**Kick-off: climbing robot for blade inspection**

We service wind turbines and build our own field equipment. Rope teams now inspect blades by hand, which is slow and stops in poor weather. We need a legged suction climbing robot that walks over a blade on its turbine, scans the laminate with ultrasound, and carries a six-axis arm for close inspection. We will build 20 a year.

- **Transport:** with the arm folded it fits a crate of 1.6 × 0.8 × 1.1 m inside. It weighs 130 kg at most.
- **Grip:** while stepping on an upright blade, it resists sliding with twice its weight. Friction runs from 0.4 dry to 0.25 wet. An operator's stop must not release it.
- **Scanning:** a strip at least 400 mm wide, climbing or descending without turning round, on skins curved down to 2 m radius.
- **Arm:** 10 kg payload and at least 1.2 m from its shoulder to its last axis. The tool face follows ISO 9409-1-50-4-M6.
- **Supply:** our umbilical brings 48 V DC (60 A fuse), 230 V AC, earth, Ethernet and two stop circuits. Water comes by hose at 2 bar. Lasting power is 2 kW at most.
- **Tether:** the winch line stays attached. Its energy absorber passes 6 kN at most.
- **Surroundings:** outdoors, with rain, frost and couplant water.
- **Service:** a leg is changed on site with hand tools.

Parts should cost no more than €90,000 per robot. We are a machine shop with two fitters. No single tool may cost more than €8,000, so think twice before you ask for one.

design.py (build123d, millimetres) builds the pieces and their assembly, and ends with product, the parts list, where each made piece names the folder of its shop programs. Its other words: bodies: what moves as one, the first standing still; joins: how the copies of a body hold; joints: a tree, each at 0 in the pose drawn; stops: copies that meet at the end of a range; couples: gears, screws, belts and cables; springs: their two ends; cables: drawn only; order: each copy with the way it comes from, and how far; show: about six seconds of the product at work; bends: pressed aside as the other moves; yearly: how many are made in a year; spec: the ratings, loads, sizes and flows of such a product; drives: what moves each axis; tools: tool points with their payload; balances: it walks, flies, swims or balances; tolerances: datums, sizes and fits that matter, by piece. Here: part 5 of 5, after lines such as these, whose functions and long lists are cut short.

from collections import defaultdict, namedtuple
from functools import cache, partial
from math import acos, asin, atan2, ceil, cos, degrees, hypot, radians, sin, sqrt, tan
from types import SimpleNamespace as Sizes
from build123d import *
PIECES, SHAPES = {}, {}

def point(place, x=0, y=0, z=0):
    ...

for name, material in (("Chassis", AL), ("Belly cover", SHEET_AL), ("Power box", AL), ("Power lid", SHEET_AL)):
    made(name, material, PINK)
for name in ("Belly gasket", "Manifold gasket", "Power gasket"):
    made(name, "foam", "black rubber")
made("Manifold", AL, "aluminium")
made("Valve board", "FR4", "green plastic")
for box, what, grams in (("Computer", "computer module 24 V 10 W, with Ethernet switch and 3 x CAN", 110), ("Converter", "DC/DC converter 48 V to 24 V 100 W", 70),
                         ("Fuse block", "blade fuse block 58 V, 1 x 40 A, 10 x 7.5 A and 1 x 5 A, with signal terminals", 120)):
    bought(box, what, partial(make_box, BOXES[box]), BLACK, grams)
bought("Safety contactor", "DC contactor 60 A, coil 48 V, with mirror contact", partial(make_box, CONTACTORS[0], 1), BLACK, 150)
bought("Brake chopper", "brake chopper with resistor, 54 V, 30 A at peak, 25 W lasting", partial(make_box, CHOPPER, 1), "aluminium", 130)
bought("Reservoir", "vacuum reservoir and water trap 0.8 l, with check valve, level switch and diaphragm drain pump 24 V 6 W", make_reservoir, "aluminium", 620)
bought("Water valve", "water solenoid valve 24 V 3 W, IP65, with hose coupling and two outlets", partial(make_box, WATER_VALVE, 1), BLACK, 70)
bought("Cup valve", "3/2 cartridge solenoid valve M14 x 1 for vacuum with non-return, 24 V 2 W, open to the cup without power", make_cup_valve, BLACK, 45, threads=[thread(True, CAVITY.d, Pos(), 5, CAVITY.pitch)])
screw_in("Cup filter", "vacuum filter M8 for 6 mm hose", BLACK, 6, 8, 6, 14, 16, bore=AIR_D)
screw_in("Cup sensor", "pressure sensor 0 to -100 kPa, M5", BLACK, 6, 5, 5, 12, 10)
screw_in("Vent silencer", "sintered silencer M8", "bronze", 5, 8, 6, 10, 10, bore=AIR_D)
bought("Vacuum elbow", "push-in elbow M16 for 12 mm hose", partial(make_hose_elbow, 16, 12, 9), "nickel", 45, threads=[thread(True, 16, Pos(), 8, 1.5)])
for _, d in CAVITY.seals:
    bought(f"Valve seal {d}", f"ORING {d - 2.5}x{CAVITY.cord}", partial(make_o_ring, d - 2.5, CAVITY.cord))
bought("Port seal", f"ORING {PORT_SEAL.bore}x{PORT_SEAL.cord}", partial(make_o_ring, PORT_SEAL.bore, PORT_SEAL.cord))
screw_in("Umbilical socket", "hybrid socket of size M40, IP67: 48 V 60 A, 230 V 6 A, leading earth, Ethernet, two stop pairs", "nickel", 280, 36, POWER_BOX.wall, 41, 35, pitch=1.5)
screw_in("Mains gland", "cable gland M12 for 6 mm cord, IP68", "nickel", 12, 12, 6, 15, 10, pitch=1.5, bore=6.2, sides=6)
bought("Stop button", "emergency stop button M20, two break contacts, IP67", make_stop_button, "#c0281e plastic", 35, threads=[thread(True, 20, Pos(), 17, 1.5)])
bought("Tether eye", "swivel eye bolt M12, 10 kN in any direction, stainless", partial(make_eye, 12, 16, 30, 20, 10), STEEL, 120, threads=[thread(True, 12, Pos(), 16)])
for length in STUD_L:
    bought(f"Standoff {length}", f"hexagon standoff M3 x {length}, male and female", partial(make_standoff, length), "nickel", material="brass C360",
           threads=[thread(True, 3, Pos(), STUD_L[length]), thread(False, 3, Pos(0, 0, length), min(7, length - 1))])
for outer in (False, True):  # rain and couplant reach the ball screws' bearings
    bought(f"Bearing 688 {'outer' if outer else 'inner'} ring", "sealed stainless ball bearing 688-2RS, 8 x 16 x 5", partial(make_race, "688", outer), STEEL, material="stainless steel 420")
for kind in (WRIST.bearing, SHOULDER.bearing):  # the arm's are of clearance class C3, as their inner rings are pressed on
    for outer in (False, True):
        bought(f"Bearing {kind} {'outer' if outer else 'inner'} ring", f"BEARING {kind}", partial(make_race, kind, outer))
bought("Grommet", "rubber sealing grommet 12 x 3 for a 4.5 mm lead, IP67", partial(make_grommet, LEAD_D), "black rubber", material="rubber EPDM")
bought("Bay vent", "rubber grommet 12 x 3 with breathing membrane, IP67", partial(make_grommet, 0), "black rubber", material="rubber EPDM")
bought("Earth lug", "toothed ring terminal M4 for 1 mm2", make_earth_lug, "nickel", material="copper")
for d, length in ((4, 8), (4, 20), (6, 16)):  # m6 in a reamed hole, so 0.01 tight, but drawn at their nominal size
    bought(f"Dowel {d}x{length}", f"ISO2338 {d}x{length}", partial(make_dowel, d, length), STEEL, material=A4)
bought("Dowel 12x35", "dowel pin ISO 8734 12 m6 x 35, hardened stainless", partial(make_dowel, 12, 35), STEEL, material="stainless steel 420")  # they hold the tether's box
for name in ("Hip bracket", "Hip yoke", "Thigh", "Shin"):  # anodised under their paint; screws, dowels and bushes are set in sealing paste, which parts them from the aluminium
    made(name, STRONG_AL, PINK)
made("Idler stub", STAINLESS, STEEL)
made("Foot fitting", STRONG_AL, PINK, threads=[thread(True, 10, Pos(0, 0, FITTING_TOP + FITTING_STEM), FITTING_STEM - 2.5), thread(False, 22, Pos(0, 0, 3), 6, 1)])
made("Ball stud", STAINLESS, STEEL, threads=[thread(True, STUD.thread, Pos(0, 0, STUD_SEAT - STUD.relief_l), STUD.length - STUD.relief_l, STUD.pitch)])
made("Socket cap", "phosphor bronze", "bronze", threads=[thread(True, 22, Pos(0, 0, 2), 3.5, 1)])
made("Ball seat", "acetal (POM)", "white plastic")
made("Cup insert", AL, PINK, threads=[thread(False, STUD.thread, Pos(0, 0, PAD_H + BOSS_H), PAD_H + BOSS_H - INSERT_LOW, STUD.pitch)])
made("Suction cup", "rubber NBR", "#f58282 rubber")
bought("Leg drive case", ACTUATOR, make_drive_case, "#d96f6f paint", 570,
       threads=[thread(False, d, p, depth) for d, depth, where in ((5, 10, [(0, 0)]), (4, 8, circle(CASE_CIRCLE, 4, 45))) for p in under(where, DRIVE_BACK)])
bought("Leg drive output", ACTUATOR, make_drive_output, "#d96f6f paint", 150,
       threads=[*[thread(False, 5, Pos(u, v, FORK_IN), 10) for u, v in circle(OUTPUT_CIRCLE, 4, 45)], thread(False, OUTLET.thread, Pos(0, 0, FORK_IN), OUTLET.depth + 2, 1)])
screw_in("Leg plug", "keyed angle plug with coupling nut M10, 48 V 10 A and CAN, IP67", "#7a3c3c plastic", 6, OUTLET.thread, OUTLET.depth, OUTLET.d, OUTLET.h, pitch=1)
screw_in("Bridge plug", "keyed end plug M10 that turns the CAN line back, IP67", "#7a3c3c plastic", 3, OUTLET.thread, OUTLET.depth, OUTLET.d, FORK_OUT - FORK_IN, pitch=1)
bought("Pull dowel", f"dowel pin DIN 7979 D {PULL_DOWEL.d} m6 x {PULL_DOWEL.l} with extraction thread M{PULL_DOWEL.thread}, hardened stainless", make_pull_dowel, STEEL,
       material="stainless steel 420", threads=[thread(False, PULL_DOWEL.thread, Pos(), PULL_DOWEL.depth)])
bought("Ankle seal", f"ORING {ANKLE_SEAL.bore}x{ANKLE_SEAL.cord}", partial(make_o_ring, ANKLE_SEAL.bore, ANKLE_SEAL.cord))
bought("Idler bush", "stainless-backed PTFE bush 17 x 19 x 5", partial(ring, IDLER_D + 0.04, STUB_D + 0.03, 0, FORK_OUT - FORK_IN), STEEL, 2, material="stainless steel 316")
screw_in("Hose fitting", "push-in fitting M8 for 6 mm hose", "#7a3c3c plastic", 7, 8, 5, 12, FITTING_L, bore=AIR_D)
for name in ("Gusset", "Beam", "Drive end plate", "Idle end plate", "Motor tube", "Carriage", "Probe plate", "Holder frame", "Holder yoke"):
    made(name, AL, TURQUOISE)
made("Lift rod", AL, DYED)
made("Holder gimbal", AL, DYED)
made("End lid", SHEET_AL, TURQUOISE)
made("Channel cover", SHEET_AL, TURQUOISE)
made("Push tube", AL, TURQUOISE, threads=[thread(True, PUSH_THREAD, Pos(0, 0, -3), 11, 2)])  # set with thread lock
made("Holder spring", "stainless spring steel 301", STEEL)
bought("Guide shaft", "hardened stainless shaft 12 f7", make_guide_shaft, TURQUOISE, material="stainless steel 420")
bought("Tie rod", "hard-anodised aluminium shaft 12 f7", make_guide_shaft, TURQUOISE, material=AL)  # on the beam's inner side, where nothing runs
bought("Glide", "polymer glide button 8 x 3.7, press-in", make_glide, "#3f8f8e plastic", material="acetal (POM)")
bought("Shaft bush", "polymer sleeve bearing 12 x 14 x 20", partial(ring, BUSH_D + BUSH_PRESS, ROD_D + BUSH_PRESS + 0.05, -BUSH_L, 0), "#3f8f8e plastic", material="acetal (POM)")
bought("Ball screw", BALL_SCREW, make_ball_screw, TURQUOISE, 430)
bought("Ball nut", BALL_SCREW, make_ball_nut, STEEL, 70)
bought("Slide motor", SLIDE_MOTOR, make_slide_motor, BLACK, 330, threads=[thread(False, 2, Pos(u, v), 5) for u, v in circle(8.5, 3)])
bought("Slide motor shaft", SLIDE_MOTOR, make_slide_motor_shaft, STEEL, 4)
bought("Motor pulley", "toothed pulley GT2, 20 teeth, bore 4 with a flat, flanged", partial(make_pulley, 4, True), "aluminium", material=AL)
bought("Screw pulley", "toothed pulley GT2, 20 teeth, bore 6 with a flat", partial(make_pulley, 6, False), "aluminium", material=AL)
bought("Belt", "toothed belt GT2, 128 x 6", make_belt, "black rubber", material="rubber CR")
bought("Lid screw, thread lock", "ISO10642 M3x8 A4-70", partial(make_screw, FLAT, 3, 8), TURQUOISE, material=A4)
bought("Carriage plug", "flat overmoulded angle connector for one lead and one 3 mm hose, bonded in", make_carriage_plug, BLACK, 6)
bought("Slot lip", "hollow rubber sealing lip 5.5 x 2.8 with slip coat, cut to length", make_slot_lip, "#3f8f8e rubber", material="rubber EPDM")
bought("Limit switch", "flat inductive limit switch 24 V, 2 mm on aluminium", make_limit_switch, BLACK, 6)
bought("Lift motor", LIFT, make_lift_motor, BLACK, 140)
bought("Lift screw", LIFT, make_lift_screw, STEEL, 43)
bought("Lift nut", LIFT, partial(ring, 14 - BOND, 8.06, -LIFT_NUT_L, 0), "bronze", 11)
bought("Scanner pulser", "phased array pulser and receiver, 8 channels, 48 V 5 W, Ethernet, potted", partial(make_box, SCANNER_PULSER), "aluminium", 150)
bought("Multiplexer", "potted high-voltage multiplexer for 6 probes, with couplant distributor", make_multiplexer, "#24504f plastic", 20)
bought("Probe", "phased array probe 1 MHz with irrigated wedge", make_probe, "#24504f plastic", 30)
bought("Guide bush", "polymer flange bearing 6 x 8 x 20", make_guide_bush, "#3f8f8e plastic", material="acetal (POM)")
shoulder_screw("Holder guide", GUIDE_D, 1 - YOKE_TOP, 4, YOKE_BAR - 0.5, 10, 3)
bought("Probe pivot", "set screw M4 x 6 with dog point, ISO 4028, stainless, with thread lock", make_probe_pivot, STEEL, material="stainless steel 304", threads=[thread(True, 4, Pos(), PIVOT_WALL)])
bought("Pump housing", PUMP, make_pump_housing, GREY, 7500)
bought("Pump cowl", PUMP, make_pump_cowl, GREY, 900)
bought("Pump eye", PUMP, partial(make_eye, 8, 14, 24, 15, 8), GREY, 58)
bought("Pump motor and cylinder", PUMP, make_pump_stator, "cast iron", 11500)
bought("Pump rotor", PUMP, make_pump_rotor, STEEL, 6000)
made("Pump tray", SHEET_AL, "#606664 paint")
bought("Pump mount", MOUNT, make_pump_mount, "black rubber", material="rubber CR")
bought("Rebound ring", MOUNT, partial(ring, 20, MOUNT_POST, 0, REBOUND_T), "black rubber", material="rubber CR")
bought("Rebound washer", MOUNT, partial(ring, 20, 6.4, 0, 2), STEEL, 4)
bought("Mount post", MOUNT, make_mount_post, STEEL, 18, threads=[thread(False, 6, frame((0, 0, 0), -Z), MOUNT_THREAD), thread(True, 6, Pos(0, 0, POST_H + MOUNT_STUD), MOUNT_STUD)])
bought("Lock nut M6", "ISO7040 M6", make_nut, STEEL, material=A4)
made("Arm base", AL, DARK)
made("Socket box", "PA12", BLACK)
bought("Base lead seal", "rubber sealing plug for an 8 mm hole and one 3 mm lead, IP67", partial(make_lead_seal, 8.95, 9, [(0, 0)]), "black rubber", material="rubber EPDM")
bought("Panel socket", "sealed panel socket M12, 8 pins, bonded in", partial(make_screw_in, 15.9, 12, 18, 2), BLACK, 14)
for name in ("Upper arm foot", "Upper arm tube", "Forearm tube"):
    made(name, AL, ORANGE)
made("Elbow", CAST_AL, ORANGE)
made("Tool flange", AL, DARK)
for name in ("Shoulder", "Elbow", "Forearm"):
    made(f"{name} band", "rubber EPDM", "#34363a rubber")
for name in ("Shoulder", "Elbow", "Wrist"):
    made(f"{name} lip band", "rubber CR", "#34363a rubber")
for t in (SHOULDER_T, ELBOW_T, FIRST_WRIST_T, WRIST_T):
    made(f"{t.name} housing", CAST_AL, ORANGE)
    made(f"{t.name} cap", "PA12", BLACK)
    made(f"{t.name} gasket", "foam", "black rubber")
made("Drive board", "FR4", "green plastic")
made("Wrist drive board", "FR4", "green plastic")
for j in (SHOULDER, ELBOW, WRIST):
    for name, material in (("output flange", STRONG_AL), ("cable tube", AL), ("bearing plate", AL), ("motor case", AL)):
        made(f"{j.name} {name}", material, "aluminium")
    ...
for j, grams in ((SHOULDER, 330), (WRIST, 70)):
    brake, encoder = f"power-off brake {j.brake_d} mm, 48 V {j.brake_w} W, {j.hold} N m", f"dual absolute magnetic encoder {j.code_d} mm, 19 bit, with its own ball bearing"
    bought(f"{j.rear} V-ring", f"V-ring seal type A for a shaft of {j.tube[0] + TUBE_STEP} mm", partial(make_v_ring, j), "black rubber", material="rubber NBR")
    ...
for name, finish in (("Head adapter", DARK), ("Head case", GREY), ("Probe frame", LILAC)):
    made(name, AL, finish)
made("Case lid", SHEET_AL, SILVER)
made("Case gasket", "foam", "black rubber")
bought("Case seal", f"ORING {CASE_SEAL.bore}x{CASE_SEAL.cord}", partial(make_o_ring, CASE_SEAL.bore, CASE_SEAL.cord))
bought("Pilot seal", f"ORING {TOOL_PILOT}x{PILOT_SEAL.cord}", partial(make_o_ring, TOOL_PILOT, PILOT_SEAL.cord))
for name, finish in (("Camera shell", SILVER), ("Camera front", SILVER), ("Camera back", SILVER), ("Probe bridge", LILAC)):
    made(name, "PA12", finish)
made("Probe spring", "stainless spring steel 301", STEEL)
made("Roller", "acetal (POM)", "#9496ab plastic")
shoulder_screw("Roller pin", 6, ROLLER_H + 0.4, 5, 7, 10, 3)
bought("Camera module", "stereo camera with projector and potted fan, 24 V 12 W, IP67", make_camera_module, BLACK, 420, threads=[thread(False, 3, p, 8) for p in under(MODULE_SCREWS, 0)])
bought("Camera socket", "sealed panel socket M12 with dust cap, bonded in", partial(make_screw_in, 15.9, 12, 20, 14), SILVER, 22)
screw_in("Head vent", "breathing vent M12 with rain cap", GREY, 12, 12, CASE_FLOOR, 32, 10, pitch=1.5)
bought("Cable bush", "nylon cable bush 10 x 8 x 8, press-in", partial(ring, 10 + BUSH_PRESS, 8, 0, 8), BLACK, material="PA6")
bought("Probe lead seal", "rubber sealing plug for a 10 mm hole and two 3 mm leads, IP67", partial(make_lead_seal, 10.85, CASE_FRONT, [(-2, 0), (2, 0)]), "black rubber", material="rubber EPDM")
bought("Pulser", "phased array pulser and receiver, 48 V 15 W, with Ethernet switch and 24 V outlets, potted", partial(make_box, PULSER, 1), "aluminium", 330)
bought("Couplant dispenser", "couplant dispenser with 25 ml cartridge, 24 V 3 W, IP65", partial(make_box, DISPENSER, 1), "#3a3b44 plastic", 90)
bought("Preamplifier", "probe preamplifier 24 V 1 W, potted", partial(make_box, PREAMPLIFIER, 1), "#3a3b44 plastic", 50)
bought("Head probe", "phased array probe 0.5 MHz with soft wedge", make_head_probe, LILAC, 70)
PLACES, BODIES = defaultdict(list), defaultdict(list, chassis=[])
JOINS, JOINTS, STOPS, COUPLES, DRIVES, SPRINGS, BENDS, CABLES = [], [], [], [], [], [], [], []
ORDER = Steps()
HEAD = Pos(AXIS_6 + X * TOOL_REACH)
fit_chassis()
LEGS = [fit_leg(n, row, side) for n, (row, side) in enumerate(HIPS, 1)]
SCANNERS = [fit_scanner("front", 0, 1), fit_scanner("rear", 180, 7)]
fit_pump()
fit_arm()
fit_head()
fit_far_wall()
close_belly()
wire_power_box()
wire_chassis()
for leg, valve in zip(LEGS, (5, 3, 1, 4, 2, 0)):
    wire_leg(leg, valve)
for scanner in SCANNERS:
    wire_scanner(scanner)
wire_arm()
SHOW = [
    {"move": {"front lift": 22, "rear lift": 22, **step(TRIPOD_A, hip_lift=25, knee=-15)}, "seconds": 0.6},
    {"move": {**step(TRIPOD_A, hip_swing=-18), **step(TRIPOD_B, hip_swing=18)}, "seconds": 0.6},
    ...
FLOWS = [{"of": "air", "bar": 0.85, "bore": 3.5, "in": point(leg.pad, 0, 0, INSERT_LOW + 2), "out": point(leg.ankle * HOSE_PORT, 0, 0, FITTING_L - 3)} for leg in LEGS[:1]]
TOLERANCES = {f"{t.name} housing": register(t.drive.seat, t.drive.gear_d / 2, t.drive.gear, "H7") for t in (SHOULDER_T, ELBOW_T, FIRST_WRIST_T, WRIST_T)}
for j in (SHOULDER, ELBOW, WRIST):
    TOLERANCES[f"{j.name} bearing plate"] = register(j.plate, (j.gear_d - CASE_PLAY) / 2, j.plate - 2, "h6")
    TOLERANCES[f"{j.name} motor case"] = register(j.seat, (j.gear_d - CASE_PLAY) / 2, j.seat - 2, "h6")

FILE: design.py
def copies(name):
    shape = SHAPES[name]()
    return [place * shape for place in PLACES[name]]


if __name__ == "__main__":
    assembly = Compound(children=[
        *copies("Chassis"),  # Chassis
        *copies("Belly cover"),  # Belly cover
        *copies("Power box"),  # Power box
        *copies("Power lid"),  # Power lid
        *copies("Belly gasket"),  # Belly gasket
        *copies("Manifold gasket"),  # Manifold gasket
        *copies("Power gasket"),  # Power gasket
        *copies("Manifold"),  # Manifold
        *copies("Valve board"),  # Valve board
        *copies("Computer"),  # Computer
        *copies("Converter"),  # Converter
        *copies("Fuse block"),  # Fuse block
        *copies("Safety contactor"),  # Safety contactor
        *copies("Brake chopper"),  # Brake chopper
        *copies("Reservoir"),  # Reservoir
        *copies("Water valve"),  # Water valve
        *copies("Cup valve"),  # Cup valve
        *copies("Cup filter"),  # Cup filter
        *copies("Cup sensor"),  # Cup sensor
        *copies("Vent silencer"),  # Vent silencer
        *copies("Vacuum elbow"),  # Vacuum elbow
        *copies("Valve seal 11"),  # Valve seal 11
        *copies("Valve seal 9"),  # Valve seal 9
        *copies("Port seal"),  # Port seal
        *copies("Umbilical socket"),  # Umbilical socket
        *copies("Mains gland"),  # Mains gland
        *copies("Stop button"),  # Stop button
        *copies("Tether eye"),  # Tether eye
        *copies("Standoff 6"),  # Standoff 6
        *copies("Standoff 10"),  # Standoff 10
        *copies("Standoff 22"),  # Standoff 22
        *copies("Standoff 28"),  # Standoff 28
        *copies("Bearing 688 inner ring"),  # Bearing 688 inner ring
        *copies("Bearing 688 outer ring"),  # Bearing 688 outer ring
        *copies("Bearing 6803 inner ring"),  # Bearing 6803 inner ring
        *copies("Bearing 6803 outer ring"),  # Bearing 6803 outer ring
        *copies("Bearing 6805 inner ring"),  # Bearing 6805 inner ring
        *copies("Bearing 6805 outer ring"),  # Bearing 6805 outer ring
        *copies("Grommet"),  # Grommet
        *copies("Bay vent"),  # Bay vent
        *copies("Earth lug"),  # Earth lug
        *copies("Dowel 4x8"),  # Dowel 4x8
        *copies("Dowel 4x20"),  # Dowel 4x20
        *copies("Dowel 6x16"),  # Dowel 6x16
        *copies("Dowel 12x35"),  # Dowel 12x35
        *copies("Hip bracket"),  # Hip bracket
        *copies("Hip yoke"),  # Hip yoke
        *copies("Thigh"),  # Thigh
        *copies("Shin"),  # Shin
        *copies("Idler stub"),  # Idler stub
        *copies("Foot fitting"),  # Foot fitting
        *copies("Ball stud"),  # Ball stud
        *copies("Socket cap"),  # Socket cap
        *copies("Ball seat"),  # Ball seat
        *copies("Cup insert"),  # Cup insert
        *copies("Suction cup"),  # Suction cup
        *copies("Leg drive case"),  # Leg drive case
        *copies("Leg drive output"),  # Leg drive output
        *copies("Leg plug"),  # Leg plug
        *copies("Bridge plug"),  # Bridge plug
        *copies("Pull dowel"),  # Pull dowel
        *copies("Ankle seal"),  # Ankle seal
        *copies("Idler bush"),  # Idler bush
        *copies("Hose fitting"),  # Hose fitting
        *copies("Gusset"),  # Gusset
        *copies("Beam"),  # Beam
        *copies("Drive end plate"),  # Drive end plate
        *copies("Idle end plate"),  # Idle end plate
        *copies("Motor tube"),  # Motor tube
        *copies("Carriage"),  # Carriage
        *copies("Probe plate"),  # Probe plate
        *copies("Holder frame"),  # Holder frame
        *copies("Holder yoke"),  # Holder yoke
        *copies("Lift rod"),  # Lift rod
        *copies("Holder gimbal"),  # Holder gimbal
        *copies("End lid"),  # End lid
        *copies("Channel cover"),  # Channel cover
        *copies("Push tube"),  # Push tube
        *copies("Holder spring"),  # Holder spring
        *copies("Guide shaft"),  # Guide shaft
        *copies("Tie rod"),  # Tie rod
        *copies("Glide"),  # Glide
        *copies("Shaft bush"),  # Shaft bush
        *copies("Ball screw"),  # Ball screw
        *copies("Ball nut"),  # Ball nut
        *copies("Slide motor"),  # Slide motor
        *copies("Slide motor shaft"),  # Slide motor shaft
        *copies("Motor pulley"),  # Motor pulley
        *copies("Screw pulley"),  # Screw pulley
        *copies("Belt"),  # Belt
        *copies("Lid screw, thread lock"),  # Lid screw, thread lock
        *copies("Carriage plug"),  # Carriage plug
        *copies("Slot lip"),  # Slot lip
        *copies("Limit switch"),  # Limit switch
        *copies("Lift motor"),  # Lift motor
        *copies("Lift screw"),  # Lift screw
        *copies("Lift nut"),  # Lift nut
        *copies("Scanner pulser"),  # Scanner pulser
        *copies("Multiplexer"),  # Multiplexer
        *copies("Probe"),  # Probe
        *copies("Guide bush"),  # Guide bush

        *copies("Holder guide"),  # Holder guide
        *copies("Probe pivot"),  # Probe pivot
        *copies("Pump housing"),  # Pump housing
        *copies("Pump cowl"),  # Pump cowl
        *copies("Pump eye"),  # Pump eye
        *copies("Pump motor and cylinder"),  # Pump motor and cylinder
        *copies("Pump rotor"),  # Pump rotor
        *copies("Pump tray"),  # Pump tray
        *copies("Pump mount"),  # Pump mount
        *copies("Rebound ring"),  # Rebound ring
        *copies("Rebound washer"),  # Rebound washer
        *copies("Mount post"),  # Mount post
        *copies("Lock nut M6"),  # Lock nut M6
        *copies("Arm base"),  # Arm base
        *copies("Socket box"),  # Socket box
        *copies("Base lead seal"),  # Base lead seal
        *copies("Panel socket"),  # Panel socket
        *copies("Upper arm foot"),  # Upper arm foot
        *copies("Upper arm tube"),  # Upper arm tube
        *copies("Forearm tube"),  # Forearm tube
        *copies("Elbow"),  # Elbow
        *copies("Tool flange"),  # Tool flange
        *copies("Shoulder band"),  # Shoulder band
        *copies("Elbow band"),  # Elbow band
        *copies("Forearm band"),  # Forearm band
        *copies("Shoulder lip band"),  # Shoulder lip band
        *copies("Elbow lip band"),  # Elbow lip band
        *copies("Wrist lip band"),  # Wrist lip band
        *copies("Shoulder housing"),  # Shoulder housing
        *copies("Shoulder cap"),  # Shoulder cap
        *copies("Shoulder gasket"),  # Shoulder gasket
        *copies("Elbow housing"),  # Elbow housing
        *copies("Elbow cap"),  # Elbow cap
        *copies("Elbow gasket"),  # Elbow gasket
        *copies("First wrist housing"),  # First wrist housing
        *copies("First wrist cap"),  # First wrist cap
        *copies("First wrist gasket"),  # First wrist gasket
        *copies("Wrist housing"),  # Wrist housing
        *copies("Wrist cap"),  # Wrist cap
        *copies("Wrist gasket"),  # Wrist gasket
        *copies("Drive board"),  # Drive board
        *copies("Wrist drive board"),  # Wrist drive board
        *copies("Shoulder output flange"),  # Shoulder output flange
        *copies("Shoulder cable tube"),  # Shoulder cable tube
        *copies("Shoulder bearing plate"),  # Shoulder bearing plate
        *copies("Shoulder motor case"),  # Shoulder motor case
        *copies("Shoulder motor shaft"),  # Shoulder motor shaft
        *copies("Shoulder circular spline"),  # Shoulder circular spline
        *copies("Shoulder flexspline"),  # Shoulder flexspline
        *copies("Shoulder output bearing outer ring"),  # Shoulder output bearing outer ring
        *copies("Shoulder output bearing inner ring"),  # Shoulder output bearing inner ring
        *copies("Shoulder wave generator"),  # Shoulder wave generator
        *copies("Shoulder stator"),  # Shoulder stator
        *copies("Shoulder rotor"),  # Shoulder rotor
        *copies("Shoulder seal"),  # Shoulder seal
        *copies("Elbow output flange"),  # Elbow output flange
        *copies("Elbow cable tube"),  # Elbow cable tube
        *copies("Elbow bearing plate"),  # Elbow bearing plate
        *copies("Elbow motor case"),  # Elbow motor case
        *copies("Elbow motor shaft"),  # Elbow motor shaft
        *copies("Elbow circular spline"),  # Elbow circular spline
        *copies("Elbow flexspline"),  # Elbow flexspline
        *copies("Elbow output bearing outer ring"),  # Elbow output bearing outer ring
        *copies("Elbow output bearing inner ring"),  # Elbow output bearing inner ring
        *copies("Elbow wave generator"),  # Elbow wave generator
        *copies("Elbow stator"),  # Elbow stator
        *copies("Elbow rotor"),  # Elbow rotor
        *copies("Elbow seal"),  # Elbow seal
        *copies("Wrist output flange"),  # Wrist output flange
        *copies("Wrist cable tube"),  # Wrist cable tube
        *copies("Wrist bearing plate"),  # Wrist bearing plate
        *copies("Wrist motor case"),  # Wrist motor case
        *copies("Wrist motor shaft"),  # Wrist motor shaft
        *copies("Wrist circular spline"),  # Wrist circular spline
        *copies("Wrist flexspline"),  # Wrist flexspline
        *copies("Wrist output bearing outer ring"),  # Wrist output bearing outer ring
        *copies("Wrist output bearing inner ring"),  # Wrist output bearing inner ring
        *copies("Wrist wave generator"),  # Wrist wave generator
        *copies("Wrist stator"),  # Wrist stator
        *copies("Wrist rotor"),  # Wrist rotor
        *copies("Wrist seal"),  # Wrist seal
        *copies("Large V-ring"),  # Large V-ring
        *copies("Large brake"),  # Large brake
        *copies("Large brake disc"),  # Large brake disc
        *copies("Large encoder head"),  # Large encoder head
        *copies("Large motor encoder ring"),  # Large motor encoder ring
        *copies("Large output encoder ring"),  # Large output encoder ring
        *copies("Large encoder inner race"),  # Large encoder inner race
        *copies("Large encoder outer race"),  # Large encoder outer race
        *copies("Small V-ring"),  # Small V-ring
        *copies("Small brake"),  # Small brake
        *copies("Small brake disc"),  # Small brake disc
        *copies("Small encoder head"),  # Small encoder head
        *copies("Small motor encoder ring"),  # Small motor encoder ring
        *copies("Small output encoder ring"),  # Small output encoder ring
        *copies("Small encoder inner race"),  # Small encoder inner race
        *copies("Small encoder outer race"),  # Small encoder outer race
        *copies("Head adapter"),  # Head adapter
        *copies("Head case"),  # Head case
        *copies("Probe frame"),  # Probe frame
        *copies("Case lid"),  # Case lid
        *copies("Case gasket"),  # Case gasket
        *copies("Case seal"),  # Case seal
        *copies("Pilot seal"),  # Pilot seal
        *copies("Camera shell"),  # Camera shell
        *copies("Camera front"),  # Camera front
        *copies("Camera back"),  # Camera back
        *copies("Probe bridge"),  # Probe bridge
        *copies("Probe spring"),  # Probe spring
        *copies("Roller"),  # Roller
        *copies("Roller pin"),  # Roller pin
        *copies("Camera module"),  # Camera module
        *copies("Camera socket"),  # Camera socket
        *copies("Head vent"),  # Head vent
        *copies("Cable bush"),  # Cable bush
        *copies("Probe lead seal"),  # Probe lead seal
        *copies("Pulser"),  # Pulser
        *copies("Couplant dispenser"),  # Couplant dispenser
        *copies("Preamplifier"),  # Preamplifier
        *copies("Head probe"),  # Head probe
        *copies("Set screw M12x8 A4, thread lock"),  # Set screw M12x8 A4, thread lock
        *copies("Set screw M8x8 A4, thread lock"),  # Set screw M8x8 A4, thread lock
        *copies("Cap screw M3x30 A4, thread lock"),  # Cap screw M3x30 A4, thread lock
        *copies("Cap screw M3x8 A4, thread lock"),  # Cap screw M3x8 A4, thread lock
        *copies("Button screw M3x6 A4, thread lock"),  # Button screw M3x6 A4, thread lock
        *copies("Countersunk screw M4x10 A4, thread lock"),  # Countersunk screw M4x10 A4, thread lock
        *copies("Countersunk screw M5x12 A4, thread lock"),  # Countersunk screw M5x12 A4, thread lock
        *copies("Countersunk screw M5x20 A4, thread lock"),  # Countersunk screw M5x20 A4, thread lock
        *copies("Cap screw M6x25 A4, thread lock"),  # Cap screw M6x25 A4, thread lock
        *copies("Countersunk screw M6x16 A4, thread lock"),  # Countersunk screw M6x16 A4, thread lock
        *copies("Set screw M4x6 A4, thread lock"),  # Set screw M4x6 A4, thread lock
        *copies("Cap screw M5x20 A4, thread lock"),  # Cap screw M5x20 A4, thread lock
        *copies("Cap screw M3x10 A4, thread lock"),  # Cap screw M3x10 A4, thread lock
        *copies("Cap screw M5x25 A4, thread lock"),  # Cap screw M5x25 A4, thread lock
        *copies("Cap screw M2x8 A4, thread lock"),  # Cap screw M2x8 A4, thread lock
        *copies("Cap screw M6x20 A4, thread lock"),  # Cap screw M6x20 A4, thread lock
        *copies("Button screw M6x12 A4, thread lock"),  # Button screw M6x12 A4, thread lock
        *copies("Cap screw M8x16 A4, thread lock"),  # Cap screw M8x16 A4, thread lock
        *copies("Tapping screw 3.9x19 A4"),  # Tapping screw 3.9x19 A4
        *copies("Cap screw M8x20 A4, thread lock"),  # Cap screw M8x20 A4, thread lock
        *copies("Cap screw M5x70, thread lock"),  # Cap screw M5x70, thread lock
        *copies("Cap screw M8x30, thread lock"),  # Cap screw M8x30, thread lock
        *copies("Button screw M3x8 A4, thread lock"),  # Button screw M3x8 A4, thread lock
        *copies("Countersunk screw M5x16 A4, thread lock"),  # Countersunk screw M5x16 A4, thread lock
        *copies("Cap screw M4x55, thread lock"),  # Cap screw M4x55, thread lock
        *copies("Cap screw M6x25, thread lock"),  # Cap screw M6x25, thread lock
        *copies("Countersunk screw M4x12 A4, thread lock"),  # Countersunk screw M4x12 A4, thread lock
        *copies("Cap screw M3x40, thread lock"),  # Cap screw M3x40, thread lock
        *copies("Cap screw M4x18, thread lock"),  # Cap screw M4x18, thread lock
        *copies("Cap screw M2.5x25 A4, thread lock"),  # Cap screw M2.5x25 A4, thread lock
        *copies("Countersunk screw M3x10 A4, thread lock"),  # Countersunk screw M3x10 A4, thread lock
        *copies("Countersunk screw M6x20 A4, thread lock"),  # Countersunk screw M6x20 A4, thread lock
        *copies("Tapping screw 2.9x9.5 A4"),  # Tapping screw 2.9x9.5 A4
        *copies("Cap screw M4x12 A4, thread lock"),  # Cap screw M4x12 A4, thread lock
        *copies("Cap screw M5x16 A4, thread lock"),  # Cap screw M5x16 A4, thread lock
        *copies("Cap screw M6x16 A4, thread lock"),  # Cap screw M6x16 A4, thread lock
        *copies("Button screw M4x6 A4, thread lock"),  # Button screw M4x6 A4, thread lock
        *copies("Cap screw M8x75 A4, thread lock"),  # Cap screw M8x75 A4, thread lock
        *copies("Button screw M4x10 A4, thread lock"),  # Button screw M4x10 A4, thread lock
    ])

product = {
    "name": "Six-legged suction climbing robot with inspection arm",
    "yearly": 20,
    "pieces": PIECES,
    "bodies": dict(BODIES),
    "joins": JOINS,
    "joints": JOINTS,
    "stops": STOPS,
    "couples": COUPLES,
    "drives": DRIVES,
    "springs": SPRINGS,
    "bends": BENDS,
    "cables": CABLES,
    "tolerances": TOLERANCES,
    "tools": [{"on": "Tool flange-1", "at": point(HEAD), "payload_kg": 10}],  # the arm's rating; in use the head takes 3.7 kg of it
    "balances": True,
    "order": ORDER,
    "show": SHOW,
    "spec": {"grams": 106000, "volts": 48, "watts": 2000, "use": "outdoor", "flows": FLOWS},
}
